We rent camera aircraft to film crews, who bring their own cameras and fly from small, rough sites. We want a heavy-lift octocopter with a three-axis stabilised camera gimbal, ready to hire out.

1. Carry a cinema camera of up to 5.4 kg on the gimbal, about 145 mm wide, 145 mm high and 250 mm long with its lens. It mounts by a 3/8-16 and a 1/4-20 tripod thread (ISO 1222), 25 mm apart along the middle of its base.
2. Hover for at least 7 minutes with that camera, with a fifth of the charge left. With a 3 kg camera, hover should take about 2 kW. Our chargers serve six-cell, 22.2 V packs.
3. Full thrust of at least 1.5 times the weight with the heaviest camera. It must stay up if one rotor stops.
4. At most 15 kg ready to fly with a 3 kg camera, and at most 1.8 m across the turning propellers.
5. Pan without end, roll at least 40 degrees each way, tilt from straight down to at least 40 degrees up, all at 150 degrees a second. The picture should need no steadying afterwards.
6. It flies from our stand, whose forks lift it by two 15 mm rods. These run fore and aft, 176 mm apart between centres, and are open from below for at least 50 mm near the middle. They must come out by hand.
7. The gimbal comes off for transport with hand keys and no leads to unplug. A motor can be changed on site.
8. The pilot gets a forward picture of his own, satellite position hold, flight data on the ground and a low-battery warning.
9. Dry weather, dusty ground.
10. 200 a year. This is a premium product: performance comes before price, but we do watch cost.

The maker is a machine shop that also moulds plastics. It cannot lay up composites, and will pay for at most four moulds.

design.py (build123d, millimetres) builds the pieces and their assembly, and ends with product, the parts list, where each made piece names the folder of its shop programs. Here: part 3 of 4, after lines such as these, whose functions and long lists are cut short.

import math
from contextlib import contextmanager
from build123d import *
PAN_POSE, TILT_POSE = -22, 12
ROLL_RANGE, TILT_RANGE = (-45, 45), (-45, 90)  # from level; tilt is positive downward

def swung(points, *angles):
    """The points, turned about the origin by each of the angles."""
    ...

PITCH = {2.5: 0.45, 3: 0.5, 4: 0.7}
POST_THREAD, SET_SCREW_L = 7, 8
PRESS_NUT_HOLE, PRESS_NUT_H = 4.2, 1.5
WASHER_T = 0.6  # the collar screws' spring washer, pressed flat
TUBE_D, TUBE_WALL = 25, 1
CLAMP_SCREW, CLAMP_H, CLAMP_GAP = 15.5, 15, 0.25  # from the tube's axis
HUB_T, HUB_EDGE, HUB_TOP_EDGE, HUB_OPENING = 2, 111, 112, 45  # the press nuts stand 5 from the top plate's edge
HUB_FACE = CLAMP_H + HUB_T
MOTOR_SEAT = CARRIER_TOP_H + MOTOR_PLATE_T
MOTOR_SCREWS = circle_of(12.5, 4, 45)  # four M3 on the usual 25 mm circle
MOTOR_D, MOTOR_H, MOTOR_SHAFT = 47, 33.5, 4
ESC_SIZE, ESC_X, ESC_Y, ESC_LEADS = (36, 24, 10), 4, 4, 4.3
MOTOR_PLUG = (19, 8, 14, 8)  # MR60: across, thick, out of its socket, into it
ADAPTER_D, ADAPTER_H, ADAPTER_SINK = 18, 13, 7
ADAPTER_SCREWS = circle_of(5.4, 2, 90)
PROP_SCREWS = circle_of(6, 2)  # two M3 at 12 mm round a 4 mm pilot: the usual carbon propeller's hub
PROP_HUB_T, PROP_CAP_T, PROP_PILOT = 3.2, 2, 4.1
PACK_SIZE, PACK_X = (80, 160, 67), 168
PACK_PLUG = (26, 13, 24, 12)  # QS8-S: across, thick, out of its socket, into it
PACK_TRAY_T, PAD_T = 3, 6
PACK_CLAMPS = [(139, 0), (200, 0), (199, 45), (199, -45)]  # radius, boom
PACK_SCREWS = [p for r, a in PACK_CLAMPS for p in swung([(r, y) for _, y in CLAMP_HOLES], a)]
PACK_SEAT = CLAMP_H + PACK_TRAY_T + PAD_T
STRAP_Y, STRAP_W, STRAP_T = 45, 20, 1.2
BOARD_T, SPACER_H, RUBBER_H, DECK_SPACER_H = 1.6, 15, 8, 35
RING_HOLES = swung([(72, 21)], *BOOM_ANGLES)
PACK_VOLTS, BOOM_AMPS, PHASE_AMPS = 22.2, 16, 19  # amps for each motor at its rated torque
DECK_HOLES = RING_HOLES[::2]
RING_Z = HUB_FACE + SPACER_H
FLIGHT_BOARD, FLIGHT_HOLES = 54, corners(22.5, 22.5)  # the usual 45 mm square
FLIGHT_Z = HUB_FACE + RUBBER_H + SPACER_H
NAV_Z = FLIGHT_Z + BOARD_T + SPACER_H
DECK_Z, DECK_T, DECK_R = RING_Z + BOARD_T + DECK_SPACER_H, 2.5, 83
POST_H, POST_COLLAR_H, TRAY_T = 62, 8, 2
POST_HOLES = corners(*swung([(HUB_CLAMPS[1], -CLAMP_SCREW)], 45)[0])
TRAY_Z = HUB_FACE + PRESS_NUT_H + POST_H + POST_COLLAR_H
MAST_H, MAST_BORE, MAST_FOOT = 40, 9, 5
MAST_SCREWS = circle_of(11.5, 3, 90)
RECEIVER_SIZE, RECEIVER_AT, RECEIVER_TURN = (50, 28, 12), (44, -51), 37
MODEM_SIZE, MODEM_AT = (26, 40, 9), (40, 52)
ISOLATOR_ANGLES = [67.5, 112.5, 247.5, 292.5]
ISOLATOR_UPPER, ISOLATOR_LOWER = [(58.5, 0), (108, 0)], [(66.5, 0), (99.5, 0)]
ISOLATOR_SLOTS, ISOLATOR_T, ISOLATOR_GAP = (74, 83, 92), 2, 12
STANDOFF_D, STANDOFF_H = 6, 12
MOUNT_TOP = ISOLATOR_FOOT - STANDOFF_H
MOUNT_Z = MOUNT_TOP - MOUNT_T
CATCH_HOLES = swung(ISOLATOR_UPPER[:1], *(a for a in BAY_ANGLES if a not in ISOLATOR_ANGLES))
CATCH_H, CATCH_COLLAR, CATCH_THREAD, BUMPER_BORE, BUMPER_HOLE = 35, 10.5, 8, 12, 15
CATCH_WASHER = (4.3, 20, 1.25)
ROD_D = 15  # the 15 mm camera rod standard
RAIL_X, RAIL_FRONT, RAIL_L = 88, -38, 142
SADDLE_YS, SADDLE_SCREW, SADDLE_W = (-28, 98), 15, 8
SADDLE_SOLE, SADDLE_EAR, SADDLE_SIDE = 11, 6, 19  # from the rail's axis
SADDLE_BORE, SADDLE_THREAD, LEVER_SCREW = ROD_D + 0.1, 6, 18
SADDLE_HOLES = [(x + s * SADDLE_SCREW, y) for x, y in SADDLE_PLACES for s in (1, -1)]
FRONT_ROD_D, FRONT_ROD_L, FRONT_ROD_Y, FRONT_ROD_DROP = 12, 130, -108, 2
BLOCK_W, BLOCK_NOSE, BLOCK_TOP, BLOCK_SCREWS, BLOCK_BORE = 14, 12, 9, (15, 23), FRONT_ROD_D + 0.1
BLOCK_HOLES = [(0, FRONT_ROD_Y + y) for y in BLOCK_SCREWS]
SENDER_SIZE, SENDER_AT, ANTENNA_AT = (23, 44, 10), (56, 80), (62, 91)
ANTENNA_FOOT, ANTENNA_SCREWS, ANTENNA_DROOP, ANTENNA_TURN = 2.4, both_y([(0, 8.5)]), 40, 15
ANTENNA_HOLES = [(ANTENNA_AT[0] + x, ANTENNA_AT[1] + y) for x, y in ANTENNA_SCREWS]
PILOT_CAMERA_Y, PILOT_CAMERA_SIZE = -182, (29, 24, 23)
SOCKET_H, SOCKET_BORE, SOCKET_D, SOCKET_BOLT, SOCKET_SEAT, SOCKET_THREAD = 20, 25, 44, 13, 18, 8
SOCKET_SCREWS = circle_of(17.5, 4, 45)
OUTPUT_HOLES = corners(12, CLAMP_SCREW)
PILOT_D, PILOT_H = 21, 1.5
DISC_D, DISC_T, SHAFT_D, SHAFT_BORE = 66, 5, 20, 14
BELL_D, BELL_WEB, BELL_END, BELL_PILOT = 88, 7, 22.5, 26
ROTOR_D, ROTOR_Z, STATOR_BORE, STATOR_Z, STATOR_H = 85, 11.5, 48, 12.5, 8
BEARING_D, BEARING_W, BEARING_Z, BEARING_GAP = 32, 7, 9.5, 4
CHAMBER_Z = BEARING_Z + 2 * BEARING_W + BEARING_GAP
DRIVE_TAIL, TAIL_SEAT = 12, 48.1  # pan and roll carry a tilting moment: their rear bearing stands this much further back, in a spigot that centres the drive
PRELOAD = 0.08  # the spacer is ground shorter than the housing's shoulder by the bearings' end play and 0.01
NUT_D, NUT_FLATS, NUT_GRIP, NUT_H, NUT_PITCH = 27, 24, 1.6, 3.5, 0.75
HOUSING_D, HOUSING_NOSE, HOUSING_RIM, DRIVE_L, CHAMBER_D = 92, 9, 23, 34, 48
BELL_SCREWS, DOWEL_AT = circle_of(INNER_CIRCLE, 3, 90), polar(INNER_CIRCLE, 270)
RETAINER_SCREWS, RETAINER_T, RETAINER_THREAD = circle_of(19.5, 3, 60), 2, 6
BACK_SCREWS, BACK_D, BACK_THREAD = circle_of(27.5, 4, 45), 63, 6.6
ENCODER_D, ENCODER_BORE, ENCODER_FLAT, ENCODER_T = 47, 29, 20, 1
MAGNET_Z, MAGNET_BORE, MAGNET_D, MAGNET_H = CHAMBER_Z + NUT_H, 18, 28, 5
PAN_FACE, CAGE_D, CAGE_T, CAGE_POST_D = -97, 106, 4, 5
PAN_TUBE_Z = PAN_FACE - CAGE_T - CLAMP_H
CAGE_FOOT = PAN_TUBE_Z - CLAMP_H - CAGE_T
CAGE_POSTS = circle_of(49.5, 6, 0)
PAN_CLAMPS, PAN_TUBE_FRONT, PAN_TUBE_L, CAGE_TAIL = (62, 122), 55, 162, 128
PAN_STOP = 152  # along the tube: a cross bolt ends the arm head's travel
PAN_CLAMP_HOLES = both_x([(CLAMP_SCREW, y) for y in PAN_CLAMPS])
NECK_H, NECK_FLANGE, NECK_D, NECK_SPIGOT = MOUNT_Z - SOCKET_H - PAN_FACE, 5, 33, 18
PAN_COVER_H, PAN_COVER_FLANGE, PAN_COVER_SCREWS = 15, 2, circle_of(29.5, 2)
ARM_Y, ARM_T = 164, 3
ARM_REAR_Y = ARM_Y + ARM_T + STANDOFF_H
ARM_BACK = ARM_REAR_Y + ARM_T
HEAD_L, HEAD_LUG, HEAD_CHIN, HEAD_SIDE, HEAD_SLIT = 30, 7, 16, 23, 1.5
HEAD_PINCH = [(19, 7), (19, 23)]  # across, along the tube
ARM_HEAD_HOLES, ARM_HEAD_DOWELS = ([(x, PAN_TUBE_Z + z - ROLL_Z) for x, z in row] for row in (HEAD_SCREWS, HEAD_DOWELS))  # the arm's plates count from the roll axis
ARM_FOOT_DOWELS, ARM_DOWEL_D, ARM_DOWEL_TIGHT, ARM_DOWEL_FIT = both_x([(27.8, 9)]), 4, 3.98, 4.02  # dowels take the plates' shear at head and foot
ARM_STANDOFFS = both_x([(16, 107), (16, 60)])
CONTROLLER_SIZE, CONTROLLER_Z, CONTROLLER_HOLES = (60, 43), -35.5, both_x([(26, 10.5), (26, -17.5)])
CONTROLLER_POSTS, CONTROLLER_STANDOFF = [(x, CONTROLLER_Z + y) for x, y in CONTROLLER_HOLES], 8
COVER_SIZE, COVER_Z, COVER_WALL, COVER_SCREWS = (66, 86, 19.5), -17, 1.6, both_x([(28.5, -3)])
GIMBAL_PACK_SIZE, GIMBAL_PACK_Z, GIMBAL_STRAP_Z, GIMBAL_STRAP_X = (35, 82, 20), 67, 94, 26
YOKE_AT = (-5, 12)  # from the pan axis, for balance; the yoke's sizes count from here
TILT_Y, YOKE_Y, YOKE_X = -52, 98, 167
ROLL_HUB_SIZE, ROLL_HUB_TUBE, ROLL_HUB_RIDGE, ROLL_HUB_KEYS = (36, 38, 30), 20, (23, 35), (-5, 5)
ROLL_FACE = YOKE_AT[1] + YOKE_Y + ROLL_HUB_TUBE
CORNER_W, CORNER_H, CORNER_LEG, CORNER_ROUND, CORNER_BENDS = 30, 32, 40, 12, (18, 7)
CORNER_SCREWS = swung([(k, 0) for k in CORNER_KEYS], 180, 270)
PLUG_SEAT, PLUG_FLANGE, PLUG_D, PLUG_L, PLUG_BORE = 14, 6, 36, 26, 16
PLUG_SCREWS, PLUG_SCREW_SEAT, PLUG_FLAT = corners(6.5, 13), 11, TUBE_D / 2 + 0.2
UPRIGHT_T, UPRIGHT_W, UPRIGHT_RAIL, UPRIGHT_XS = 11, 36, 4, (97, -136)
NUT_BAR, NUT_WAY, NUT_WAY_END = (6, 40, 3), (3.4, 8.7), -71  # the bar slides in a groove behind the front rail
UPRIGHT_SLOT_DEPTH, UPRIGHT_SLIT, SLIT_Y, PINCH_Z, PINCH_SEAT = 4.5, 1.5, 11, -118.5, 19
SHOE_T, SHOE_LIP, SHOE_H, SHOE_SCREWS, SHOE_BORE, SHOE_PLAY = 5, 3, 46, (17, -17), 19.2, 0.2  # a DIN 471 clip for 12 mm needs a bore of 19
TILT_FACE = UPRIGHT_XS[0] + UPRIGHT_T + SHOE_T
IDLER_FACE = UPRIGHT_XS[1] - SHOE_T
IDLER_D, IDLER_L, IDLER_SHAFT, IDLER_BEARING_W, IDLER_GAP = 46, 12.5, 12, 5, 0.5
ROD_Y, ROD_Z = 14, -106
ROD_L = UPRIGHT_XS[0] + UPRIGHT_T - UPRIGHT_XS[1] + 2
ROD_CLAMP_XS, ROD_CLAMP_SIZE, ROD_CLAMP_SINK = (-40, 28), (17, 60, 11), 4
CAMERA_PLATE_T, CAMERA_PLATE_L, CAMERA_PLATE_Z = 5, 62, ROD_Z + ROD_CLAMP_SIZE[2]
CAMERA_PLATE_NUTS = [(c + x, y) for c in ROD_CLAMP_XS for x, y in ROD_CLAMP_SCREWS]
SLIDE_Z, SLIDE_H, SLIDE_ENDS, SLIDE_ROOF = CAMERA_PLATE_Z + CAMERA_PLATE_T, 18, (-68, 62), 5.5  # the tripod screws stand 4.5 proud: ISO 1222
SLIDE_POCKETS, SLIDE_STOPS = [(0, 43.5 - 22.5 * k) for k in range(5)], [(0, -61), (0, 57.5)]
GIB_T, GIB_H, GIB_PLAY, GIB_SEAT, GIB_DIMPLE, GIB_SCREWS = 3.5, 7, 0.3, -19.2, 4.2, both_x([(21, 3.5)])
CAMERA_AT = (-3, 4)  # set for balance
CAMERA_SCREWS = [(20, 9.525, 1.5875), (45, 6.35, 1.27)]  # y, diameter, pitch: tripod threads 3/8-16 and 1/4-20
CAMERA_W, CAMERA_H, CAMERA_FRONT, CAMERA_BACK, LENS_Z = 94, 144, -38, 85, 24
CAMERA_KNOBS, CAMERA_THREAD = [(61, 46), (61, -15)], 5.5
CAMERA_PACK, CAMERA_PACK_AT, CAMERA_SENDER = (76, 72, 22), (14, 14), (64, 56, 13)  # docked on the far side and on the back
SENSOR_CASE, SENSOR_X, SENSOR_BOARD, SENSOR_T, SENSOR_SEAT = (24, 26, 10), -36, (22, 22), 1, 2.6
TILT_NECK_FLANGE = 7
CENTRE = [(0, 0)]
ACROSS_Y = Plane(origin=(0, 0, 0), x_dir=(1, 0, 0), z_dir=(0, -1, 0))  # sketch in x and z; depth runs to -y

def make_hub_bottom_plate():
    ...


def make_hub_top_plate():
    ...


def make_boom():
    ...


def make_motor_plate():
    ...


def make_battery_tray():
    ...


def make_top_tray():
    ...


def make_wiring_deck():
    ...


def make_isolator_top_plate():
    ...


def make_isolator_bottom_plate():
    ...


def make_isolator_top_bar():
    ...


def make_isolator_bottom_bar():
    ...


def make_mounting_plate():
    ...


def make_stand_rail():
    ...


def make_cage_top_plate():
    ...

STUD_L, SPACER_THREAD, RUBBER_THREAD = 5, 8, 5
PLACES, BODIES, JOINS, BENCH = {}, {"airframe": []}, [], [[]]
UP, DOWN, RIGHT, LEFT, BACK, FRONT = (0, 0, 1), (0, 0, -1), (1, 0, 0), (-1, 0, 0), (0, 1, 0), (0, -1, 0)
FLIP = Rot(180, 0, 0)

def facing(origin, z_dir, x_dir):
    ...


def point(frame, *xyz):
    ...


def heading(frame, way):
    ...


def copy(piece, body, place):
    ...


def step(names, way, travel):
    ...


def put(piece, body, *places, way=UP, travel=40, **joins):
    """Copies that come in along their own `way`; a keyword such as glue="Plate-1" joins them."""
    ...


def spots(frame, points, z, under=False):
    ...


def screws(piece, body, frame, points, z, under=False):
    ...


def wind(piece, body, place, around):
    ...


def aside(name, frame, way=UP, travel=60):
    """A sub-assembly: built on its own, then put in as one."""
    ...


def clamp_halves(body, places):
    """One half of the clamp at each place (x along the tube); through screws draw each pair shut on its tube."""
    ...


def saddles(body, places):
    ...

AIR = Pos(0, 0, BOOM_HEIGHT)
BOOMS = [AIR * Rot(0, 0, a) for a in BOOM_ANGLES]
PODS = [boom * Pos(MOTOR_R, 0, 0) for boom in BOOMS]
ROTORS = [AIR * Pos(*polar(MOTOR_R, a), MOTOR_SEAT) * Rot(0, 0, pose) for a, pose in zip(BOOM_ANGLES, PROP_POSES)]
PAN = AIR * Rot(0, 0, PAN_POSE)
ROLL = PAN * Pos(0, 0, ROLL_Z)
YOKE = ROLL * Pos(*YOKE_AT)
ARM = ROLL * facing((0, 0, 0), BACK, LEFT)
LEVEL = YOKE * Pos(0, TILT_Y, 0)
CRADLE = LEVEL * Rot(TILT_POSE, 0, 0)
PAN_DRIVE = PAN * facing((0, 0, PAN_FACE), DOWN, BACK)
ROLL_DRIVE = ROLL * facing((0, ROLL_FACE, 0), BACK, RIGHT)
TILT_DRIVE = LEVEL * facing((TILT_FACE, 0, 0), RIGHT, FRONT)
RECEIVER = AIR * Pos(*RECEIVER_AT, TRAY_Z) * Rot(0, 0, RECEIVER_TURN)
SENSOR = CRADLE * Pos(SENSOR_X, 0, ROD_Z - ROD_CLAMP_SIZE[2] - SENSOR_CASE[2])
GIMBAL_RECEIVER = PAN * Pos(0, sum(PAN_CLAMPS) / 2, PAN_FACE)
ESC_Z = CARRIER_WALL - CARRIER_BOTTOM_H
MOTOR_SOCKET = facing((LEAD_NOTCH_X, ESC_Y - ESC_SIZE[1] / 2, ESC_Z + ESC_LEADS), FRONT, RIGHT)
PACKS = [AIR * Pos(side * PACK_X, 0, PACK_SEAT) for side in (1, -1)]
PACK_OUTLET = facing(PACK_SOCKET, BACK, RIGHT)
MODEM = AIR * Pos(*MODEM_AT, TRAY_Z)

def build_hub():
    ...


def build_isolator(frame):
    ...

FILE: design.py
def build_mount():
    a = "airframe"
    for n, angle in enumerate(ISOLATOR_ANGLES, 1):
        with aside(f"isolator {n}", AIR, DOWN):
            build_isolator(AIR * Rot(0, 0, angle))
    screws("Cap screw M3x10", a, AIR, swung(ISOLATOR_UPPER, *ISOLATOR_ANGLES), -HUB_FACE - 2 * ISOLATOR_T, under=True)
    with aside("gimbal mount", AIR, DOWN):
        plate = put("Mounting plate", a, AIR * Pos(0, 0, MOUNT_Z))
        put("Bumper", a, *spots(AIR, CATCH_HOLES, MOUNT_Z), travel=8, snap=plate)
        put("Neck socket", a, AIR * Pos(0, 0, MOUNT_Z - SOCKET_H), way=DOWN)
        screws("Cap screw M3x10", a, AIR, SOCKET_SCREWS, MOUNT_TOP)
        rails = {side: AIR * Pos(side * RAIL_X, 0, MOUNT_TOP + SADDLE_SOLE) for side in (1, -1)}
        put("Rail saddle", a, *(rail * facing((0, y + side * SADDLE_W / 2, 0), (0, -side, 0), (side, 0, 0)) for side, rail in rails.items() for y in SADDLE_YS), way=BACK)
        screws("Button screw M3x8", a, AIR, SADDLE_HOLES, MOUNT_Z, under=True)
        for (side, rail), pose in zip(rails.items(), (DOWN, BACK)):
            put("Stand rail", a, rail * facing((0, RAIL_FRONT, 0), BACK, UP), way=DOWN, travel=60)
            put("Lever screw", a, rail * facing((side * (ROD_D / 2 + LEVER_SCREW), SADDLE_YS[1], 0), (side, 0, 0), pose), travel=LEVER_SCREW)
        rod = AIR * Pos(0, FRONT_ROD_Y, MOUNT_TOP - FRONT_ROD_DROP)
        put("Rod block", a, rod * facing((-BLOCK_W / 2, 0, 0), RIGHT, BACK), way=BACK)
        screws("Cap screw M3x10", a, AIR, BLOCK_HOLES, MOUNT_Z, under=True)
        put("Front rod", a, rod * facing((-FRONT_ROD_L / 2, 0, 0), RIGHT, UP), travel=FRONT_ROD_L)
        screws("Button screw M4x8", a, rod * facing((0, 0, 0), FRONT, RIGHT), CENTRE, FRONT_ROD_D / 2 + 8)
        put("Video transmitter", a, AIR * Pos(*SENDER_AT, MOUNT_TOP), glue=plate)  # double-sided tape
        put("Rod antenna", a, AIR * Pos(*ANTENNA_AT, MOUNT_Z), way=DOWN)
        screws("Button screw M3x5", a, AIR, ANTENNA_HOLES, MOUNT_Z - ANTENNA_FOOT, under=True)
    screws("Button screw M3x8", a, AIR, swung(ISOLATOR_LOWER, *ISOLATOR_ANGLES), MOUNT_Z, under=True)
    put("Catch washer", a, *spots(AIR, CATCH_HOLES, -HUB_FACE - CATCH_H, under=True))
    screws("Button screw M4x8", a, AIR, CATCH_HOLES, -HUB_FACE - CATCH_H - CATCH_WASHER[2], under=True)
    camera = put("Pilot camera", a, AIR * Pos(0, PILOT_CAMERA_Y, 0), way=DOWN)
    for y in (-8, 8):
        wind("Camera tie", a, AIR * Pos(0, PILOT_CAMERA_Y + y, 0), [camera, "Boom-7"])


def build_stack():
    a = "airframe"
    put("Power ring", a, AIR * Pos(0, 0, RING_Z))
    put("Nylon nut", a, *spots(AIR, RING_HOLES[1::2], RING_Z + BOARD_T))
    put("Deck spacer", a, *spots(AIR, DECK_HOLES, RING_Z + BOARD_T))
    put("Nylon spacer", a, *spots(AIR, FLIGHT_HOLES, HUB_FACE + RUBBER_H))
    put("Flight board", a, AIR * Pos(0, 0, FLIGHT_Z))
    put("Nylon spacer", a, *spots(AIR, FLIGHT_HOLES, FLIGHT_Z + BOARD_T))
    put("Navigation board", a, AIR * Pos(0, 0, NAV_Z))
    put("Nylon nut", a, *spots(AIR, FLIGHT_HOLES, NAV_Z + BOARD_T))
    put("Wiring deck", a, AIR * Pos(0, 0, DECK_Z))
    put("Nylon nut", a, *spots(AIR, DECK_HOLES, DECK_Z + DECK_T))
    put("Tray post", a, *spots(AIR, POST_HOLES, HUB_FACE + PRESS_NUT_H))
    put("Post collar", a, *spots(AIR, POST_HOLES, TRAY_Z - POST_COLLAR_H))
    with aside("top tray", AIR):
        tray = put("Top tray", a, AIR * Pos(0, 0, TRAY_Z))
        mast = put("Receiver mast", a, AIR * Pos(0, 0, TRAY_Z + TRAY_T))
        put("Threaded insert", a, *spots(AIR, MAST_SCREWS, TRAY_Z + TRAY_T + MAST_FOOT), travel=8, press=mast)  # knurled and heat-set
        screws("Button screw M3x8", a, AIR, MAST_SCREWS, TRAY_Z, under=True)
        put("Satellite receiver", a, AIR * Pos(0, 0, TRAY_Z + TRAY_T + MAST_H), glue=mast)  # double-sided tape
        put("Radio receiver", a, RECEIVER * FLIP, glue=tray)  # double-sided tape
        put("Telemetry modem", a, MODEM * FLIP, glue=tray)  # double-sided tape
    screws("Button screw M3x16", a, AIR, POST_HOLES, TRAY_Z + TRAY_T)


def build_battery_trays():
    a = "airframe"
    for k in (0, 4):
        side = BOOMS[k]
        seats = [side * Rot(0, 0, angle) * Pos(r, 0, 0) for r, angle in PACK_CLAMPS]
        clamp_halves(a, seats)
        with aside(f"battery tray {k // 4 + 1}", AIR):
            tray = put("Battery tray", a, side * Pos(0, 0, CLAMP_H))
            put("Broaching nut", a, *spots(side, PACK_SCREWS, CLAMP_H + PACK_TRAY_T), travel=5, press=tray)
            put("Battery pad", a, side * Pos(0, 0, CLAMP_H + PACK_TRAY_T), glue=tray)
        clamp_halves(a, [seat * FLIP for seat in seats])
        screws("Cap screw M3x35", a, side, PACK_SCREWS, -CLAMP_H, under=True)


def build_drive(name, case, case_body, shaft, shaft_body):
    """One direct drive: `case` is the housing's frame, `shaft` the output's. Each bearing is pressed in by its outer ring, the shaft slides in, and the nut preloads the pair."""
    tail, kind, spacer = (0, "Tilt", "Tilt bearing spacer") if name == "tilt" else (DRIVE_TAIL, "Drive", "Bearing spacer")
    floor, inner = CHAMBER_Z + tail, []
    housing = put(f"{kind} housing", case_body, case)
    for z, drawn_in, way in ((BEARING_Z, 0, DOWN), (floor - BEARING_W, PRELOAD, UP)):
        inner.append(copy("Drive bearing inner", shaft_body, shaft * Pos(0, 0, z - drawn_in)))
        outer = copy("Drive bearing outer", case_body, case * Pos(0, 0, z))
        step([inner[-1], outer], heading(case, way), 30)
        JOINS.append([outer, housing, "press"])
        if way == DOWN:
            put(spacer, shaft_body, shaft * Pos(0, 0, z + BEARING_W))
    put("Drive stator", case_body, case * Pos(0, 0, STATOR_Z), way=DOWN, glue=housing)
    with aside(f"{name} rotor", shaft, DOWN):
        axle = put(f"{kind} shaft", shaft_body, shaft)
        if name != "pan":
            put("Stop dowel", shaft_body, shaft * Pos(*DOWEL_AT, 0.1), press=axle)
        bell = put("Drive bell", shaft_body, shaft)
        screws("Button screw M3x6", shaft_body, shaft, BELL_SCREWS, BELL_WEB)
        put("Drive rotor", shaft_body, shaft * Pos(0, 0, ROTOR_Z), glue=bell)
    JOINS.extend([ring, axle, "glue"] for ring in inner)  # retaining compound
    put("Shaft nut", shaft_body, shaft * Pos(0, 0, floor - PRELOAD), travel=15)
    put("Encoder magnet", shaft_body, shaft * Pos(0, 0, MAGNET_Z + tail), glue=axle)
    put("Bearing retainer", case_body, case * Pos(0, 0, floor))
    put("Encoder board", case_body, case * Pos(0, 0, floor + RETAINER_T))
    screws("Button screw M2.5x8", case_body, case, RETAINER_SCREWS, floor + RETAINER_T + ENCODER_T)


def build_cage():
    p = "pan link"
    with aside("pan drive", PAN):
        build_drive("pan", PAN_DRIVE, p, AIR * facing((0, 0, PAN_FACE), DOWN, RIGHT), "airframe")
    put("Cage bottom plate", p, PAN * Pos(0, 0, CAGE_FOOT), way=DOWN)
    screws("Cap screw M3x10", p, PAN, BACK_SCREWS, CAGE_FOOT, under=True)
    put("Cage post", p, *spots(PAN, CAGE_POSTS, CAGE_FOOT + CAGE_T))
    screws("Button screw M3x10", p, PAN, CAGE_POSTS, CAGE_FOOT, under=True)
    seats = [PAN * facing((0, y, PAN_TUBE_Z), UP, BACK) for y in PAN_CLAMPS]
    saddles(p, seats)
    put("Pan tube", p, PAN * facing((0, PAN_TUBE_FRONT, PAN_TUBE_Z), BACK, UP), way=RIGHT)
    clamp_halves(p, seats)
    with aside("cage top", PAN):
        top = put("Cage top plate", p, PAN * Pos(0, 0, PAN_FACE - CAGE_T))
        put("Press nut", p, *spots(PAN, PAN_CLAMP_HOLES, PAN_FACE), travel=5, press=top)
    screws("Button screw M3x10", p, PAN, CAGE_POSTS, PAN_FACE)
    screws("Cap screw M3x40", p, PAN, PAN_CLAMP_HOLES, CAGE_FOOT, under=True)
    put("Gimbal receiver", p, GIMBAL_RECEIVER, glue=top)  # double-sided tape
    put("Neck", "airframe", AIR * Pos(0, 0, PAN_FACE))
    screws("Cap screw M3x10", "airframe", AIR, OUTPUT_HOLES, PAN_FACE + NECK_FLANGE)

def build_arm():
    p = "pan link"
    head_frame = PAN * facing((0, ARM_Y + ARM_T + (STANDOFF_H + HEAD_L) / 2, PAN_TUBE_Z), FRONT, RIGHT)
    with aside("lattice arm", PAN, BACK, 80):
        put("Arm front plate", p, ARM * Pos(0, 0, ARM_Y))
        put("Standoff", p, *spots(ARM, ARM_STANDOFFS, ARM_Y + ARM_T))
        with aside("arm head", ARM):
            head = put("Arm head", p, head_frame, clamp="Pan tube-1")
            put("Arm dowel", p, *spots(ARM, ARM_HEAD_DOWELS, ARM_Y), travel=20, press=head)
        screws("Button screw M3x8", p, ARM, ARM_STANDOFFS + ARM_HEAD_HOLES, ARM_Y, under=True)
        with aside("roll drive", PAN, FRONT):
            build_drive("roll", ROLL_DRIVE, p, ROLL_DRIVE, "yoke")
        with aside("roll spacer", ARM):
            spacer = put("Roll spacer", p, ARM * Pos(0, 0, ARM_Y + ARM_T))
            put("Arm dowel", p, *spots(ARM, ARM_FOOT_DOWELS, ARM_Y), travel=20, press=spacer)
        with aside("arm back", ARM):
            rear = put("Arm rear plate", p, ARM * Pos(0, 0, ARM_REAR_Y))
            put("Grommet", p, ARM * Pos(0, 0, ARM_REAR_Y), travel=8, snap=rear)
            put("Board standoff", p, *spots(ARM, CONTROLLER_POSTS, ARM_REAR_Y), way=DOWN, press=rear)
        screws("Cap screw M3x22", p, ARM, BACK_SCREWS, ARM_BACK)
        screws("Button screw M3x8", p, ARM, ARM_STANDOFFS + ARM_HEAD_HOLES, ARM_BACK)
        put("Gimbal board", p, ARM * Pos(0, CONTROLLER_Z, ARM_REAR_Y + CONTROLLER_STANDOFF))
        screws("Button screw M3x6", p, ARM, CONTROLLER_POSTS, ARM_REAR_Y + CONTROLLER_STANDOFF + BOARD_T)
        put("Gimbal battery pad", p, ARM * Pos(0, GIMBAL_PACK_Z, ARM_BACK), glue=rear)
    screws("Button screw M3x16", p, head_frame * Location(ACROSS_Y), HEAD_PINCH, -HEAD_LUG, under=True)
    stop = PAN * facing((0, PAN_TUBE_FRONT + PAN_STOP, PAN_TUBE_Z), RIGHT, BACK)
    screws("Cap screw M3x30", p, stop, CENTRE, TUBE_D / 2)
    put("Lock nut", p, *spots(stop, CENTRE, -TUBE_D / 2, under=True), travel=8)
    put("Tube cap", p, PAN * facing((0, PAN_TUBE_FRONT + PAN_TUBE_L, PAN_TUBE_Z), BACK, UP), travel=15, press="Pan tube-1")


def build_yoke_side(side):
    """The tilt drive (right) or the idler (left), and the shoe that these carry."""
    y, c, out = "yoke", "cradle", (side, 0, 0)
    if side > 0:
        with aside("tilt drive", LEVEL):
            build_drive("tilt", TILT_DRIVE, y, CRADLE * facing((TILT_FACE, 0, 0), out, BACK), c)
        put("Tilt neck", y, LEVEL * facing((TILT_FACE + DRIVE_L, 0, 0), out, DOWN))
        screws("Cap screw M3x12", y, TILT_DRIVE, BACK_SCREWS, DRIVE_L + TILT_NECK_FLANGE)
    else:
        fixed, turning = (frame * facing((IDLER_FACE, 0, 0), out, UP) for frame in (LEVEL, CRADLE))
        put("Idler hub", c, turning * Rot(0, 0, 90))
        inner = []
        for z in (PILOT_H + IDLER_BEARING_W, PILOT_H):
            inner.append(copy("Idler bearing inner", y, fixed * Pos(0, 0, z)))
            step([inner[-1], copy("Idler bearing outer", c, turning * Pos(0, 0, z))], heading(fixed, DOWN), 20)
        barrel = put("Idler barrel", y, fixed)
        JOINS.extend([ring, barrel, "press"] for ring in inner)
        put("Idler circlip", y, fixed * Pos(0, 0, PILOT_H - 1), way=DOWN, travel=8, snap=barrel)
    shoe = CRADLE * facing(((TILT_FACE if side > 0 else IDLER_FACE) - side * SHOE_T, 0, 0), (-side, 0, 0), FRONT)
    put("Shoe", c, shoe)
    screws("Countersunk screw M3x10", c, shoe, OUTPUT_HOLES, 0)


def key_screws(piece, frame, points, height):
    screws(piece, "yoke", frame, points, height / 2)
    screws(piece, "yoke", frame, points, -height / 2, under=True)


def build_yoke():
    y, sides = "yoke", {"right": 1, "left": -1}
    face = ROLL * facing((0, ROLL_FACE, 0), FRONT, RIGHT)
    axes = {name: LEVEL * facing((side * YOKE_X, 0, 0), BACK, RIGHT) for name, side in sides.items()}
    with aside("yoke frame", YOKE, FRONT):
        hub = put("Roll hub", y, face)
        rear = put("Yoke rear tube", y, YOKE * facing((0, YOKE_Y, 0), RIGHT, BACK), travel=200, glue=hub)
        key_screws("Button screw M3x8", YOKE, [(x - YOKE_AT[0], YOKE_Y) for x in ROLL_HUB_KEYS], ROLL_HUB_SIZE[1])
        for name, side in sides.items():
            elbow = YOKE * Pos(side * YOKE_X, YOKE_Y, 0) * Rot(0, 0, 0 if side > 0 else 90)
            corner = put("Yoke corner", y, elbow, way=RIGHT if side > 0 else BACK, glue=rear)
            tube = put("Yoke side tube", y, axes[name] * Pos(0, 0, PLUG_SEAT + PLUG_FLANGE), way=DOWN, glue=corner)
            key_screws("Button screw M3x5", elbow, CORNER_SCREWS, CORNER_H)
            put("Tube plug", y, axes[name] * Pos(0, 0, PLUG_SEAT), way=DOWN, glue=tube)
    screws("Cap screw M3x35", y, face, OUTPUT_HOLES, ROLL_HUB_SIZE[2])
    for name, side in sides.items():
        with aside(f"{name} yoke side", YOKE, FRONT):
            build_yoke_side(side)
        screws("Cap screw M3x30", y, axes[name], PLUG_SCREWS, -PLUG_SCREW_SEAT, under=True)


def build_cradle():
    c = "cradle"
    front = CRADLE * Location(ACROSS_Y)
    middles = [x + UPRIGHT_T / 2 for x in UPRIGHT_XS]
    width, _, height = ROD_CLAMP_SIZE
    with aside("cradle", CRADLE, DOWN, 80):
        right = put("Upright", c, CRADLE * facing((UPRIGHT_XS[0], 0, 0), RIGHT, BACK))
        rods = put("Cradle rod", c, *(CRADLE * facing((UPRIGHT_XS[1] - 1, y, ROD_Z), RIGHT, BACK) for y in (-ROD_Y, ROD_Y)), way=DOWN, clamp=right)
        left = put("Upright", c, CRADLE * facing((UPRIGHT_XS[1], 0, 0), RIGHT, BACK), way=DOWN)
        JOINS.extend([left, rod, "clamp"] for rod in rods)
        screws("Cap screw M3x40", c, front, [(x, PINCH_Z) for x in middles], PINCH_SEAT)
        for way in (BACK, FRONT):
            put("Rod clamp", c, *(CRADLE * facing((x - width / 2, 0, ROD_Z), RIGHT, way) for x in ROD_CLAMP_XS), way=BACK)
        with aside("camera plate", CRADLE):
            plate = put("Camera plate", c, CRADLE * Pos(0, 0, CAMERA_PLATE_Z))
            put("Press nut", c, *spots(CRADLE, CAMERA_PLATE_NUTS, SLIDE_Z), travel=5, press=plate)
        screws("Cap screw M3x25", c, CRADLE, CAMERA_PLATE_NUTS, ROD_Z - height + ROD_CLAMP_SINK, under=True)
        with aside("inertial sensor", CRADLE, DOWN):
            case = put("Sensor case", c, SENSOR, glue="Rod clamp-3")  # double-sided tape
            put("Sensor board", c, SENSOR * Pos(0.7, 0, SENSOR_SEAT), way=RIGHT, glue=case)
    lock = [(x, z) for x in middles for z in SHOE_SCREWS]
    put("Nut bar", c, *spots(front, [(x, 0) for x in middles], UPRIGHT_W / 2 - UPRIGHT_RAIL - NUT_BAR[2]), way=BACK, travel=60)
    screws("Cap screw M3x10", c, front, lock, UPRIGHT_W / 2 + SHOE_LIP)


def build_camera():
    c, seat = "cradle", CRADLE * Pos(*CAMERA_AT)
    lens = seat * facing((0, CAMERA_FRONT, LENS_Z), FRONT, RIGHT)
    with aside("camera", seat, FRONT, 200):
        step([copy("Camera body", c, seat), *(copy(piece, c, lens) for piece in ("Lens mount", "Lens barrel", "Lens ring", "Lens glass")),
              *(copy("Camera knob", c, place) for place in spots(seat * Location(ACROSS_Y), CAMERA_KNOBS, -CAMERA_FRONT - 2)),
              copy("Camera battery", c, seat * facing((-CAMERA_W / 2, *CAMERA_PACK_AT), LEFT, BACK)), copy("Camera sender", c, seat * facing((0, CAMERA_BACK, 0), BACK, LEFT))], UP, 0)
        put("Camera slide", c, seat * Pos(0, 0, SLIDE_Z), way=DOWN)
        for piece, (y, _, _) in zip(("Large tripod screw", "Small tripod screw"), CAMERA_SCREWS):
            put(piece, c, seat * Pos(0, y, -CAMERA_H / 2 - SLIDE_ROOF) * FLIP)
    floor = CRADLE * Pos(CAMERA_AT[0], 0, SLIDE_Z)
    put("Gib", c, floor, way=FRONT, travel=100)
    put("Set screw", c, *(floor * facing((GIB_SEAT - SET_SCREW_L, y, z), LEFT, BACK) for y, z in GIB_SCREWS), travel=12)
    screws("Button screw M3x6", c, seat, SLIDE_STOPS, SLIDE_Z, under=True)  # their heads keep the slackened slide from running out


def fit_packs_and_propellers():
    for n, side in enumerate(BOOMS[::4], 1):
        seat = side * Pos(PACK_X, 0, PACK_SEAT)
        pack = put("Flight pack", "airframe", PACKS[n - 1])
        for y in (-STRAP_Y, STRAP_Y):
            wind("Pack strap", "airframe", seat * Pos(0, y, 0), [pack, f"Battery tray-{n}"])
    for n, rotor in enumerate(ROTORS, 1):
        hub = MOTOR_H + ADAPTER_H
        put("Left-turning propeller" if n % 2 else "Right-turning propeller", f"rotor {n}", rotor * Pos(0, 0, hub))
        put("Propeller cap", f"rotor {n}", rotor * Pos(0, 0, hub + PROP_HUB_T))
        screws("Button screw M3x12", f"rotor {n}", rotor, PROP_SCREWS, hub + PROP_HUB_T + PROP_CAP_T)
    for n, pack in enumerate(PACKS, 1):  # last, so that no propeller is fitted to a live motor
        put("Pack plug", "airframe", pack * PACK_OUTLET, travel=20, press=f"Flight pack-{n}")  # held by its sprung contacts


build_hub()
build_mount()
build_stack()
build_battery_trays()
with aside("gimbal", AIR, DOWN):
    build_cage()
    build_arm()
    put("Pan cover", "pan link", PAN_DRIVE * Pos(0, 0, DRIVE_L + CAGE_T))
    screws("Button screw M3x5", "pan link", PAN, PAN_COVER_SCREWS, CAGE_FOOT - PAN_COVER_FLANGE, under=True)
    build_yoke()
    build_cradle()
    put("Controller cover", "pan link", ARM * Pos(0, 0, ARM_BACK))
    screws("Cap screw M3x30", "pan link", ARM, COVER_SCREWS, ARM_BACK + COVER_SIZE[2])
    put("Gimbal battery", "pan link", ARM * Pos(0, GIMBAL_PACK_Z, ARM_BACK + PAD_T))
    wind("Gimbal strap", "pan link", ARM * Pos(0, GIMBAL_STRAP_Z, ARM_BACK), ["Gimbal battery-1", "Arm rear plate-1"])
screws("Cap screw M4x40", "airframe", AIR * Location(ACROSS_Y), [(0, MOUNT_Z - SOCKET_BOLT)], SOCKET_SEAT)
put("Set screw", "airframe", AIR * facing((SOCKET_BORE / 2 - 0.02 + SET_SCREW_L, 0, MOUNT_Z - SOCKET_BOLT), RIGHT, BACK), travel=12)
wind("Lanyard", "airframe", AIR * Pos(0, 0, MOUNT_TOP) * Rot(0, 0, 90), ["Mounting plate-1"])  # through the neck, which it touches only if bolt and set screw fail
build_camera()
fit_packs_and_propellers()

# ---------------------------------------------------------------- wiring
# VBAT 22.2 V: two 6S packs in parallel on the power ring (91 A at hover, 114 A with the rated payload, 128 A at rated torque, 230 A for seconds); Pack leads of AWG8, whose anti-spark plugs bear 110 A each, and 180 A for seconds.
#   Each rotor's motor (19 A a phase at rated torque, 29 A at peak) hangs on its 40 A speed controller: Boom lead (16 A, AWG14, XT60), then Motor lead (MR60); these plugs bear 30 A without end.
#   This rail still lacks a fuse for each boom lead. It has no main fuse and the packs have no cut-out, since either would drop the aircraft; the flight board watches the voltage, sounds the ring's buzzer and reports by the telemetry modem.
# VAUX 22.2 V, 0.4 A: from the ring through a 3 A fuse to the video transmitter (Video feed), which feeds the pilot camera (Camera lead).
# +5V, 0.6 A: the ring's regulator; to the buzzer, flight board (Flight link), radio receiver (Radio lead), navigation board (Navigation link), satellite receiver (Satellite lead)
#   and telemetry modem (Modem lead), which also carries settings and waypoints.
# The gimbal has its own 14.8 V pack (3 A fuse, Gimbal supply) and receiver, so no wire crosses the endless pan axis.
#   Each stator (0.9 A, 1.5 A at peak) has a 2.5 A bridge on the gimbal board, and each encoder a timer input: Pan loom, Roll loom, and Yoke loom with Tilt lead.
#   +3V3, 0.1 A: the gimbal board's regulator; to encoders, gimbal receiver (Pan loom) and inertial sensor (a screened cable of its own in the Yoke loom).
# The camera's battery and its sender for video and run/stop dock on its body by contacts, without leads.
# There are no brakes and no stop button: the radio disarms the motors, and the packs are unplugged.
HARNESSES = []


def socket(board, ref, **more):
    return {"board": board, "ref": ref, **more}


def outlet(unit, by, frame, at, out, row, **more):
    return {"on": unit, "by": by, "at": point(frame, *at), "out": heading(frame, out), "row": heading(frame, row), **more}


def hold(frame, at, along, **how):
    return {"at": point(frame, *at), "along": heading(frame, along), **how}


def via(frame, *points):
    return [point(frame, *p) for p in points]


def wires(start, end, size, *nets, first=1):
    """Each net is (name, colour, amps); the pins count from 1 at the start, and from `first` at the end."""
    return [[net, f"{start}.{k + 1}", f"{end}.{k + first}", f"AWG{size} {colour} silicone", amps] for k, (net, colour, amps) in enumerate(nets)]


def cable(start, end, kind, d, *nets, first=1):
    return [{"kind": f"{len(nets)}x{kind} cable", "d": d, "from": start, "to": end, "cores": [[net, str(k), str(k), colour, amps] for k, (net, colour, amps) in enumerate(nets, first)]}]


def supply(net, amps):
    return (net, "red", amps), ("GND", "black", amps)


def signals(colour, *nets):
    return [(net, colour, 0.01) for net in nets]


def harness(name, after, ends, runs, conductors, **holds):
    HARNESSES.append({"name": name, "after": after, "ends": ends, "holds": holds, "runs": runs,
                      "wires": [c for c in conductors if isinstance(c, list)], "cables": [c for c in conductors if isinstance(c, dict)]})


def wire_airframe():
    ring, flight_board, navigation = "Power ring-1", "Flight board-1", "Navigation board-1"
    for n, (boom, pod) in enumerate(zip(BOOMS, PODS), 1):
        unit = f"Speed controller-{n}"
        harness(f"Motor lead {n}", f"Motor plug-{n}",
                {"motor": outlet(f"Motor base-{n}", "lead", pod, (-5, -22.5, MOTOR_SEAT + 2.8), FRONT, RIGHT, pitch=3), "drive": outlet(unit, "MR60", pod * MOTOR_SOCKET, (0, 0, MOTOR_PLUG[2]), UP, RIGHT, drawn=f"Motor plug-{n}")},
                [["motor", 40, *via(pod, (-1, -38, 8)), "drive"]], wires("motor", "drive", 16, *((phase, "black", PHASE_AMPS) for phase in "UVW")))
        harness(f"Boom lead {n}", f"Boom-{n}",
                {"drive": outlet(unit, "lead", pod, (ESC_X - ESC_SIZE[0] / 2, 0, ESC_Z + ESC_LEADS), LEFT, BACK, pitch=3.8), "power": socket(ring, f"J1{n}", after=ring), "throttle": socket(ring, f"J2{n}", after=ring)},
                [{"via": ["drive", 566, *via(boom, (300, 0, -6), (56, 0, -7), (44, -1, -1)), "rim"], "cover": "braid"}, ["rim", 33, "power"], ["rim", 35, "throttle"]],
                cable("throttle", "drive", "0.08 twisted-pair flex", 2.4, *signals("orange", f"M{n}"), *signals("brown", "GND")) + wires("power", "drive", 14, *supply("VBAT", BOOM_AMPS)[::-1], first=3),
                rim=hold(boom, (HUB_OPENING - 4.5, -2, HUB_FACE - 1), (-0.35, -0.05, 1), by="tape", on="Hub top plate-1", after=f"@boom {n}"))
    for n, (side, pack) in enumerate(zip((1, -1), PACKS), 1):
        plug = outlet(f"Flight pack-{n}", "XT90", pack * PACK_OUTLET, (0, 0, PACK_PLUG[2]), UP, RIGHT, drawn=f"Pack plug-{n}", after=f"Pack plug-{n}", amps=110, mm2=13)
        harness(f"Pack lead {n}", ring, {"ring": socket(ring, f"J{n}"), "pack": plug},
                [["ring", 140, *via(AIR, (side * 93, 22, 58), (side * 108, 58, 38)), "tray", 115, *via(AIR, (side * 124, 132, 29), (side * 146, 146, 42), (side * 165, 132, 50)), "pack"]],
                wires("ring", "pack", 8, *supply("VBAT", 4 * BOOM_AMPS)), tray=hold(AIR, (side * 119.5, 105, 22.5), BACK, tie=f"Battery tray-{n}", after=f"@battery tray {n}"))
    harness("Flight link", flight_board, {"ring": socket(ring, "J3"), "flight": socket(flight_board, "J1")}, [["ring", 77, *via(AIR, (-18, -77, 55), (-6, -50, 49)), "flight"]],
            wires("ring", "flight", 28, *supply("+5V", 0.5), *signals("black", "VSENSE", *(f"M{n}" for n in range(1, 9)), "BUZZER")))
    harness("Navigation link", navigation, {"flight": socket(flight_board, "J3"), "navigation": socket(navigation, "J1")}, [["flight", 34, *via(AIR, (0, 42, 52)), "navigation"]],
            wires("flight", "navigation", 28, *supply("+5V", 0.3), *signals("white", "TO_NAV", "FROM_NAV")))
    harness("Satellite lead", "Post collar-4", {"navigation": socket(navigation, "J2"), "receiver": outlet("Satellite receiver-1", "lead", AIR, (0, 0, TRAY_Z + TRAY_T + MAST_H), DOWN, RIGHT, pitch=1)},
            [["navigation", 125, *via(AIR, (-8, 0, 73), (-24, 10, 76), (-10, 18, 79), (0, 2, 84), (0, 0, 100)), "receiver"]],
            cable("navigation", "receiver", "0.08 flex", 2.4, *supply("+5V", 0.06), *signals("white", "TO_GPS", "FROM_GPS")))
    harness("Modem lead", "@top tray", {"modem": outlet("Telemetry modem-1", "JST GH 4", MODEM, (0, -MODEM_SIZE[1] / 2, -5), FRONT, RIGHT, keyed="label"), "navigation": socket(navigation, "J3", after=navigation, keyed="label")},
            [["modem", 95, *via(AIR, (46, 12, 82), (52, -12, 79), (38, -20, 76), (37, -9, 66)), "navigation"]], wires("modem", "navigation", 28, *supply("+5V", 0.15), *signals("black", "TO_MODEM", "FROM_MODEM")))
    harness("Radio lead", "@top tray", {"radio": outlet("Radio receiver-1", "JST GH 8", RECEIVER, (-RECEIVER_SIZE[0] / 2, 0, -6), LEFT, BACK), "flight": socket(flight_board, "J2", after=flight_board)},
            [["radio", 85, *via(AIR, (12, -76, 78), (16, -86, 65), (36, -80, 64)), "deck", 105, *via(AIR, (76, -37, 67), (78, -24, 57), (60, -16, 51), (42, -4, 46)), "flight"]],
            wires("radio", "flight", 26, ("+5V", "red", 0.05), ("GND", "brown", 0.05), *signals("orange", *(f"CH{n}" for n in range(1, 7)))),
            deck=hold(BOOMS[7], (78.8, 0, DECK_Z + 1), BACK, tie="Wiring deck-1"))
    harness("Aerial", "Radio receiver-1", {"radio": outlet("Radio receiver-1", "lead", RECEIVER, (-RECEIVER_SIZE[0] / 2, 11, -2), LEFT, BACK), "tip": {"by": "open", "at": point(AIR, -25, -80, 125), "out": [-0.2, 0, -1]}},
            [{"via": ["radio", 110, *via(AIR, (-10, -63, 87), (-58, -60, 87), (-68, -69, 87)), "tray", 57, *via(AIR, (-39, -80.5, 89), (-31, -80.5, 97)), "tip"], "cover": "white sleeve"}],
            [{"kind": "coax", "d": 1.1, "from": "radio", "to": "tip"}], tray=hold(AIR, (-54, -78.7, TRAY_Z), (1, -0.15, 0), by="tape", on="Top tray-1"))
    sender = AIR * Pos(*SENDER_AT, MOUNT_TOP)
    harness("Video feed", ring, {"ring": socket(ring, "J4", out=list(DOWN)), "sender": outlet("Video transmitter-1", "solder", sender, (0, -SENDER_SIZE[1] / 2, 5), FRONT, RIGHT, pitch=5)},
            [["ring", 211, *via(AIR, (-77, -33, -8), (-73, -46, -24), (-68, -72, -26), (-78, -90, -42), (-72, -87, -62), (-52, -76, -68), (-30, -62, -56)), "plate"],
             {"via": ["plate", 257, *via(AIR, (-29, -10, -54), (-26, 18, -57), (-5, 34, -66), (25, 30, -77), (52, 14, -77), (52, 0, -60), (42, 0, -44), (37, 18, -35), (52, 40, -37)), "sender"], "cover": "braid", "dressed": True}],
            wires("ring", "sender", 14, *supply("VAUX", 0.4)[::-1]), plate=hold(AIR, (-24, -46, MOUNT_Z - 3.8), BACK, tie="Mounting plate-1"))
    harness("Camera lead", "Camera tie-2", {"camera": outlet("Pilot camera-1", "lead", AIR, (0, PILOT_CAMERA_Y + PILOT_CAMERA_SIZE[1] / 2, -24), BACK, RIGHT, pitch=1),
                                            "sender": outlet("Video transmitter-1", "JST GH 3", sender, (6, -16, SENDER_SIZE[2]), UP, RIGHT)},
            [["camera", 88, *via(AIR, (4, -110, -21)), "hub", 175, *via(AIR, (8, -50, -22), (14, 0, -24), (45, 42, -22)), "sender"]],
            cable("camera", "sender", "0.08 screened", 2.4, *supply("+5V_CAMERA", 0.15), *signals("black", "VIDEO")),
            hub=hold(AIR, (13, -85, -HUB_FACE - 1.5), BACK, tie="Hub bottom plate-1", after="Hub bottom plate-1"))


def axis_nets(axis):
    return [*((f"{axis}_{phase}", "black", 0.9) for phase in "UVW"), *supply("+3V3", 0.02), *signals("white", f"{axis}_ANGLE")]


def drive_loom(n, axis, frame, fork, to, stator, encoder):
    """Ends, runs and wires of a drive's stator and encoder: each takes its length and way clear of the magnet to `fork`, and ends at `to`."""
    ends = {"stator": outlet(f"Drive stator-{n}", "lead", frame, (30, 0, STATOR_Z + STATOR_H + 2), UP, BACK, pitch=1), "encoder": socket(f"Encoder board-{n}", "J1", after=f"Encoder board-{n}")}
    runs = [{"via": ["stator", stator[0], *via(frame, (27, 0, 28.5), *stator[1:]), fork], "cover": "sleeve"}, {"via": ["encoder", encoder[0], *via(frame, *encoder[1:]), fork]}]
    return ends, runs, wires("stator", to, 28, *axis_nets(axis)[:3]) + wires("encoder", to, 30, *supply("+3V3", 0.02), *signals("white", f"ANGLE>{axis}_ANGLE"), first=4)


def axis_cables(start, end, axis, kind):
    """The three phases are twisted with each other, and the encoder's line with its supply."""
    nets = axis_nets(axis)
    return cable(start, end, f"0.08 twisted {kind}", 2, *nets[:3]) + cable(start, end, f"0.05 twisted {kind}", 1.7, *nets[3:], first=4)


def wire_gimbal():
    board, arm, slot = "Gimbal board-1", "@lattice arm", ARM_REAR_Y + ARM_T / 2
    ends, runs, leads = drive_loom(1, "PAN", PAN_DRIVE, "fork", "fork", (30, (21.5, 0, 34), (22, 0, 42)), (45, (0, 20, 45), (15, 12, 46)))
    ends.update(fork=hold(PAN_DRIVE, (27, 0, 46), RIGHT, by="splice", body="pan link"), board=socket(board, "J2", fitted_in_place=True, after=arm),
                radio=outlet("Gimbal receiver-1", "JST GH 3", GIMBAL_RECEIVER, (-11, 0, 4), LEFT, BACK, after=arm), input=socket(board, "J3", after=arm))
    runs += [["fork", 85, *via(PAN, (-4, 58, -152)), "tail", 105, *via(PAN, (-16, 122, -150), (-15, 134, -176), (-17, 152, -174)), "upper"],
             ["radio", 100, *via(PAN, (-29, 93, -101), (-20, 98, -116)), "tube", 105, *via(PAN, (-26, 124, -135), (-22, 146, -150), (-20, 158, -168)), "upper"],
             ["upper", 90, *via(ARM, (32, 100, ARM_Y), (29, 70, ARM_Y + 11)), "lower", 29, "inlet"], ["inlet", 33, "board"], ["inlet", 35, "input"]]
    harness("Pan loom", "@pan drive", ends, runs,
            leads + axis_cables("fork", "board", "PAN", "flex") + cable("radio", "input", "0.08 flex", 2.4, *supply("+3V3", 0.04), *signals("white", "RADIO")),
            tail=hold(PAN, (-14, 102, CAGE_FOOT - 2), BACK, tie="Cage bottom plate-1", after=arm), tube=hold(PAN, (-14.5, 108, PAN_TUBE_Z - 3), (0, 0.7, -0.7), tie="Pan tube-1", after=arm),
            upper=hold(ARM, (18, 124, ARM_Y - 3), FRONT, tie="Arm front plate-1", after=arm), lower=hold(ARM, (24.5, 47, slot + 1), (0, -1, 0.25), tie="Arm rear plate-1", after=arm),
            inlet=hold(ARM, (23, 20, ARM_BACK + 4.5), FRONT, after=arm))

    ends, runs, leads = drive_loom(2, "ROLL", ROLL_DRIVE, "web", "board", (50, (21.5, 0, 34), (22, 0, 43), (19, 4, 51)), (30, (0, 21, 45), (4, 20, 52)))
    harness("Roll loom", board, {**ends, "board": socket(board, "J4", fitted_in_place=True, keyed="label")}, runs + [["web", 32, *via(ARM, (4, -8, ARM_BACK + 2.5), (5, -2, ARM_BACK + 6)), "board"]], leads,
            web=hold(ARM, (-7, -11, ARM_BACK + 1.5), RIGHT, tie="Arm rear plate-1"))

    # The tilt drive comes off with its own lead, at a plug in the side tube's mouth
    parting = LEVEL * Pos(YOKE_X, PLUG_SEAT + 18, 4)
    ends, runs, leads = drive_loom(3, "TILT", TILT_DRIVE, "fork", "plug", (39, (21.3, 0, 32), (18, 0, 37.8), (9, 1, 38.5)), (31, (0, 19, 35), (2, 16, 37.8), (2, 7, 38.5)))
    runs = [{**run, "dressed": True} for run in runs]
    harness("Tilt lead", "Tilt neck-1", {**ends, "plug": outlet("Tilt neck-1", "PicoBlade 6", parting, (0, 0, 0), FRONT, RIGHT, mates="Yoke loom.tilt", fitted_in_place=True)}, runs + [["fork", 34, "plug"]], leads,
            fork=hold(TILT_DRIVE, (0, 4, 46), (-0.8, -0.2, 1)))

    # Through the hollow shafts of roll and tilt, where the cables mainly twist; every plug passes every bore
    sensor_nets = [*supply("+3V3", 0.01), *signals("black", "SCL", "SDA")]
    harness("Yoke loom", "@cradle", {"board": socket(board, "J5", keyed="label"), "input": socket(board, "J6"), "sensor": socket("Sensor board-1", "J1"),
                                     "tilt": outlet("Tube plug-1", "PicoBlade 6", parting, (0, 0, 0), BACK, RIGHT, mates="Tilt lead.plug", after="@right yoke side")},
            [["tilt", 40, "fork", 305, *via(YOKE, (YOKE_X, 72, 0), (140, YOKE_Y, 0), (30, YOKE_Y - 5, 0)), *via(ROLL_DRIVE, (-2, 0, -6), (0, 0, 20)), "grommet", 25, *via(ARM, (-7, 2, ARM_BACK + 11)), "board"],
             ["grommet", 85, *via(ARM, (-6, 6, ARM_BACK + 13), (-20, 4, ARM_BACK + 13)), "input"],
             ["fork", 200, *via(YOKE, (YOKE_X + 2, TILT_Y + 30, -4), (YOKE_X + 2, TILT_Y + 16, -3)), *via(CRADLE, (140, 0, 0), (106, 0, 0), (86, 6, -18)), "upright", 85, *via(CRADLE, (93, 8, -86), (82, 2, -104)), "rod", 95,
              *via(CRADLE, (40, 0, ROD_Z), (14, 0, ROD_Z), (-8, 0, -119)), "sensor"]],
            axis_cables("board", "tilt", "TILT", "robot") + cable("input", "sensor", "0.05 screened robot", 2.1, *sensor_nets),  # clock and data lie opposite each other, and the screen goes to GND at the board
            grommet=hold(ARM, (0, 0, slot), UP, by="Grommet-1"), fork=hold(YOKE, (YOKE_X, 20, 0), BACK),
            upright=hold(CRADLE, (UPRIGHT_XS[0] - 1.3, 16, -50), DOWN, tie="Upright-1"), rod=hold(CRADLE, (62, 5.2, ROD_Z), LEFT, tie="Cradle rod-2"))

    harness("Gimbal supply", "Gimbal strap-1", {"board": socket(board, "J1"), "pack": outlet("Gimbal battery-1", "lead", ARM, (GIMBAL_PACK_SIZE[0] / 2, 33, ARM_BACK + PAD_T + 8), RIGHT, FRONT, pitch=3)},
            [["pack", 110, *via(ARM, (44, 22, ARM_BACK + 12), (56, -22, ARM_BACK + 10)), "board"]], wires("pack", "board", 18, ("GND", "black", 2), ("VBAT", "red", 2)))


wire_airframe()
wire_gimbal()

# ---------------------------------------------------------------- pieces
CARBON = ("phenolic laminate", "#232426 plastic")
NYLON = ("PA6-GF30", "#17181a plastic")
PRINTED = ("PA12", "#17181a plastic")
BLACK = ("aluminium 6061-T6", "black anodised")
BRIGHT = ("aluminium 6061-T6", "aluminium")
FOAM = ("foam", "black rubber")
BOARD = ("FR4", "black plastic")
MADE = {
    CARBON: ["Motor plate", "Battery tray", "Top tray", "Wiring deck", "Isolator top plate", "Isolator bottom plate"],
    ("aluminium 7075-T6", "black anodised"): ["Mounting plate"],
    ("phenolic laminate", "brown plastic"): ["Bearing retainer"],  # also insulates the encoder board
    NYLON: ["Clamp half", "Carrier top", "Carrier bottom"],
    PRINTED: ["Receiver mast", "Pan cover", "Controller cover", "Sensor case"],
    BLACK: ["Standoff", "Rail saddle", "Front rod", "Rod block", "Neck socket", "Neck", "Drive bell", "Drive housing", "Tilt housing", "Cage post", "Arm head", "Roll spacer", "Tube plug",
            "Tilt neck", "Idler barrel", "Idler hub", "Shoe", "Upright", "Rod clamp", "Camera slide", "Camera plate", "Roll hub", "Yoke corner", "Catch post", "Gib",
            "Isolator top bar", "Isolator bottom bar", "Cage top plate", "Cage bottom plate", "Pan tube", "Arm front plate", "Arm rear plate",
            "Hub bottom plate", "Hub top plate", "Stand rail", "Yoke rear tube", "Yoke side tube"],
    ("aluminium 7075-T6", "dark grey anodised"): ["Drive shaft", "Tilt shaft"],
    ("brass C360", "brass"): ["Shaft nut"],
    ("stainless steel 304", "stainless steel"): ["Nut bar"],
    BRIGHT: ["Propeller adapter", "Propeller cap", "Tray post", "Post collar", "Bearing spacer", "Tilt bearing spacer"],
    FOAM: ["Battery pad", "Gimbal battery pad"],
    BOARD: ["Power ring", "Flight board", "Navigation board", "Gimbal board", "Encoder board", "Sensor board"],
}


def threads(points, d, start, end, male=False, pitch=None):
    return [{"male": male, "d": d, "pitch": pitch or PITCH[d], "from": [x, y, start], "to": [x, y, end]} for x, y in points]


def bought(name, grams, material, finish, **more):
    return {"bought": name, "grams": grams, "material": material, "finish": finish, **more}


def spacer_threads(height, depth=SPACER_THREAD):
    return threads(CENTRE, 3, 0, depth) + threads(CENTRE, 3, height, height + STUD_L, male=True)


FINE_THREADS = {"Shaft nut": threads(CENTRE, SHAFT_D, 0, NUT_H, pitch=NUT_PITCH),
                **{name: threads(CENTRE, SHAFT_D, MAGNET_Z + tail, CHAMBER_Z + tail, True, NUT_PITCH) for name, tail in (("Drive shaft", DRIVE_TAIL), ("Tilt shaft", 0))}}
MOTOR = "brushless outrunner motor 4014, 400 rpm/V, 12N14P, 22.2 V 650 W"
GIMBAL_MOTOR = "frameless brushless motor 85 x 10, 24N28P, 14.8 V, 1 N m/A"
CAMERA = "digital cinema camera kit with 24 mm PL lens and docked modules: media, 14.8 V 37 Wh battery, video and control sender"
SCREW_NORMS = {"Cap": "ISO4762", "Button": "ISO7380", "Countersunk": "ISO10642"}
BOUGHT = {
    "Boom": bought("roll-wrapped carbon-fibre tube 25 x 23, 3K twill, supplied 525 long", 61, "carbon fibre", CARBON[1]),
    "Cradle rod": bought(f"carbon-fibre camera rod 15 x 13, supplied {ROD_L} long", 17, "carbon fibre", CARBON[1]),
    "Motor base": bought(MOTOR, 16, "aluminium", "aluminium", threads=threads(MOTOR_SCREWS, 3, 0, 4)),
    "Motor stator": bought(MOTOR, 72, "copper", "copper"),
    "Motor bearing": bought(MOTOR, 1, "steel", "steel"),
    "Motor cap": bought(MOTOR, 18, "aluminium", "aluminium", threads=threads(ADAPTER_SCREWS, 2.5, MOTOR_H, MOTOR_H - 7)),
    "Motor ring": bought(MOTOR, 42, "steel", "#151516 paint"),
    "Motor clip": bought(MOTOR, 0.1, "steel", "steel"),
    "Left-turning propeller": bought("carbon propeller 16 x 5.4 CCW", 27, "carbon fibre", "#2c2d30 plastic"),
    "Right-turning propeller": bought("carbon propeller 16 x 5.4 CW", 27, "carbon fibre", "#2c2d30 plastic"),
    "Speed controller": bought("brushless speed controller 40 A, 6S, opto-coupled", 18, "aluminium", "black anodised"),
    "Flight pack": bought("LiPo battery pack 6S 22.2 V 10 Ah 25C, with QS8-S socket and balance socket", 1350, "plastic", "#5c5e62 plastic"),
    "Gimbal battery": bought("LiPo battery pack 4S 14.8 V 1.3 Ah with protection, thermistor and XT30 lead", 125, "plastic", "#1c1d20 plastic"),
    "Pack plug": bought("QS8-S anti-spark plug 110 A, black, with sheath", 18, "PA6", "black plastic"),
    "Motor plug": bought("MR60 plug 30 A, black, with sheath", 4, "PA6", "black plastic"),
    "Lever screw": bought("clamping lever screw M4 x 15 with nylon tip", 5, "steel", "blackened steel", threads=threads(CENTRE, 4, -3, -LEVER_SCREW, male=True)),
    "Pack strap": bought("hook-and-loop battery strap 20 x 400 with buckle", 7, "fabric", "black fabric"),
    "Gimbal strap": bought("hook-and-loop battery strap 16 x 200", 3, "fabric", "black fabric"),
    "Camera tie": bought("cable tie 3.6 x 200", 0.6, "PA6", "black plastic", flexible=True),
    "Lanyard": bought("HMPE webbing strap 6 x 1.2, 168 mm round, with steel buckle", 3, "fabric", "black fabric"),
    "Radio receiver": bought("radio control receiver 2.4 GHz, 5 V", 15, "ABS", "#8d9096 plastic"),
    "Telemetry modem": bought("telemetry radio modem 868 MHz with inbuilt antenna, serial port, 5 V", 12, "ABS", "black plastic"),
    "Gimbal receiver": bought("radio control receiver 2.4 GHz with stub antenna, serial output, 3.3 V", 8, "ABS", "black plastic"),
    "Satellite receiver": bought("GPS receiver with patch antenna and compass, both on one serial port, 5 V", 28, "ABS", "#2a2b2e plastic"),
    "Video transmitter": bought("video transmitter 5.8 GHz, 7 to 28 V 8 W, with solder tags, 5 V camera outlet and SMB socket", 22, "aluminium", "black anodised"),
    "Rod antenna": bought("rod antenna 5.8 GHz, rigidly angled, with two-hole flange and SMB plug", 7, "ABS", "black plastic"),
    "Pilot camera": bought("pilot's video camera 5 V with saddle for a 25 mm tube", 20, "ABS", "black plastic"),
    "Camera body": bought(CAMERA, 2050, "aluminium", "#303236 paint", threads=[t for y, d, pitch in CAMERA_SCREWS for t in threads([(0, y)], d, -CAMERA_H / 2, CAMERA_THREAD - CAMERA_H / 2, pitch=pitch)]),
    "Camera battery": bought(CAMERA, 210, "plastic", "#1c1d20 plastic"),
    "Camera sender": bought(CAMERA, 60, "aluminium", "#303236 paint"),
    "Lens mount": bought(CAMERA, 220, "titanium", "stainless steel"),
    "Camera knob": bought(CAMERA, 2, "aluminium", "aluminium"),
    "Lens barrel": bought(CAMERA, 550, "aluminium", "#121213 paint"),
    "Lens ring": bought(CAMERA, 11, "aluminium", "aluminium"),
    "Lens glass": bought(CAMERA, 40, "glass", "#6a5a8c paint"),
    "Large tripod screw": bought("tripod screw 3/8-16 x 10", 8, "stainless steel", "stainless steel", threads=threads(CENTRE, CAMERA_SCREWS[0][1], 0, -10, True, CAMERA_SCREWS[0][2])),
    "Small tripod screw": bought("tripod screw 1/4-20 x 10", 4, "stainless steel", "stainless steel", threads=threads(CENTRE, CAMERA_SCREWS[1][1], 0, -10, True, CAMERA_SCREWS[1][2])),
    "Drive stator": bought(GIMBAL_MOTOR, 105, "copper", "copper"),
    "Drive rotor": bought(GIMBAL_MOTOR, 55, "steel", "steel"),
    "Encoder magnet": bought("diametral ring magnet N42, 28 x 18 x 5", 13.5, "steel", "nickel"),
    "Drive bearing inner": {"bought": "BEARING 6804"},
    "Drive bearing outer": {"bought": "BEARING 6804"},
    "Idler bearing inner": {"bought": "BEARING 6801"},
    "Idler bearing outer": {"bought": "BEARING 6801"},
    "Idler circlip": bought("circlip DIN 471 12 x 1", 0.5, "spring steel", "blackened steel", flexible=True),

    "Stop dowel": bought("hardened dowel pin ISO 8734, 5 m6 x 12", 1.8, "bearing steel 100Cr6", "steel"),
    "Arm dowel": {"bought": "ISO2338 4x18"},
    "Isolator ring": bought("silicone O-ring 11 x 3, 70 Shore A", 0.4, "silicone", "#2f5f9f rubber"),
    "Bumper": bought("rubber grommet, 12 mm bore, for a 15 mm hole in 3 mm sheet", 0.8, "rubber", "black rubber"),
    "Catch washer": bought("penny washer 4.3 x 20 x 1.25", 2.9, "steel", "blackened steel"),
    "Tube cap": bought("ribbed end cap for 25 x 1 tube", 2, "HDPE", "black plastic"),
    "Grommet": bought("split rubber grommet, 4 mm bore, for an 8 mm hole in 3 mm sheet", 0.3, "rubber", "black rubber"),
    "Press nut": {"bought": "CLINCH M3"},
    "Broaching nut": bought("broaching nut M3 with knurled shank, for a 4.2 mm hole in laminate", 0.3, "steel", "zinc steel", threads=threads(CENTRE, 3, PRESS_NUT_H, -PRESS_NUT_H)),
    "Board standoff": {"bought": "STANDOFF M3x8"},
    "Threaded insert": {"bought": "INSERT M3x4"},
    "Flanged insert": bought("flanged brass heat-set insert M3 x 4", 0.27, "brass", "brass", threads=threads(CENTRE, 3, 0.6, -4)),
    "Collar screw": bought("socket cap screw M3 x 18 with captive conical spring washer", 1.4, "steel", "zinc steel", threads=threads(CENTRE, 3, -WASHER_T, -18, male=True)),
    "Set screw": {"bought": "ISO4026 M4x8"},
    "Lock nut": {"bought": "ISO10511 M3"},
    "Nylon nut": bought("nylon hexagon nut M3", 0.05, "PA6", "black plastic", threads=threads(CENTRE, 3, 0, 2.4)),
    "Nylon spacer": bought("nylon hexagon spacer M3 x 15, male-female", 0.5, "PA6", "black plastic", threads=spacer_threads(SPACER_H)),
    "Deck spacer": bought("nylon hexagon spacer M3 x 35, male-female", 1, "PA6", "black plastic", threads=spacer_threads(DECK_SPACER_H)),
    "Rubber mount": bought("vibration mount 8 x 8, M3 male-female", 1.5, "rubber", "black rubber", threads=spacer_threads(RUBBER_H, RUBBER_THREAD)),
    **{name: {"bought": f"{SCREW_NORMS[name.split()[0]]} {name.split()[-1]}", "finish": "zinc steel"} for name in PLACES if " screw M" in name},
}


def hinge(name, on, moves, frame, axis, **more):
    return {"name": name, "type": "hinge", "on": on, "moves": moves, "at": point(frame, 0, 0, 0), "axis": heading(frame, axis), **more}


def flight(second, pan, roll, tilt):
    return {"move": {**{f"rotor {n}": (720 if n % 2 else -720) * second for n in range(1, 9)}, "pan": pan, "roll": roll, "tilt": tilt}, "seconds": 1.3, "steady": True}


TILT_TRAVEL = [a - TILT_POSE for a in TILT_RANGE]

if __name__ == "__main__":
    def copies(piece, shape):
        return [shape.moved(place) for place in PLACES[piece]]

    assembly = Compound(children=[
        *copies("Hub bottom plate", make_hub_bottom_plate()),  # Hub bottom plate
        *copies("Hub top plate", make_hub_top_plate()),  # Hub top plate
        *copies("Boom", make_boom()),  # Boom
        *copies("Motor plate", make_motor_plate()),  # Motor plate
        *copies("Battery tray", make_battery_tray()),  # Battery tray
        *copies("Top tray", make_top_tray()),  # Top tray
        *copies("Wiring deck", make_wiring_deck()),  # Wiring deck
        *copies("Isolator top plate", make_isolator_top_plate()),  # Isolator top plate
        *copies("Isolator bottom plate", make_isolator_bottom_plate()),  # Isolator bottom plate
        *copies("Isolator top bar", make_isolator_top_bar()),  # Isolator top bar
        *copies("Isolator bottom bar", make_isolator_bottom_bar()),  # Isolator bottom bar
        *copies("Mounting plate", make_mounting_plate()),  # Mounting plate
        *copies("Stand rail", make_stand_rail()),  # Stand rail
        *copies("Cage top plate", make_cage_top_plate()),  # Cage top plate
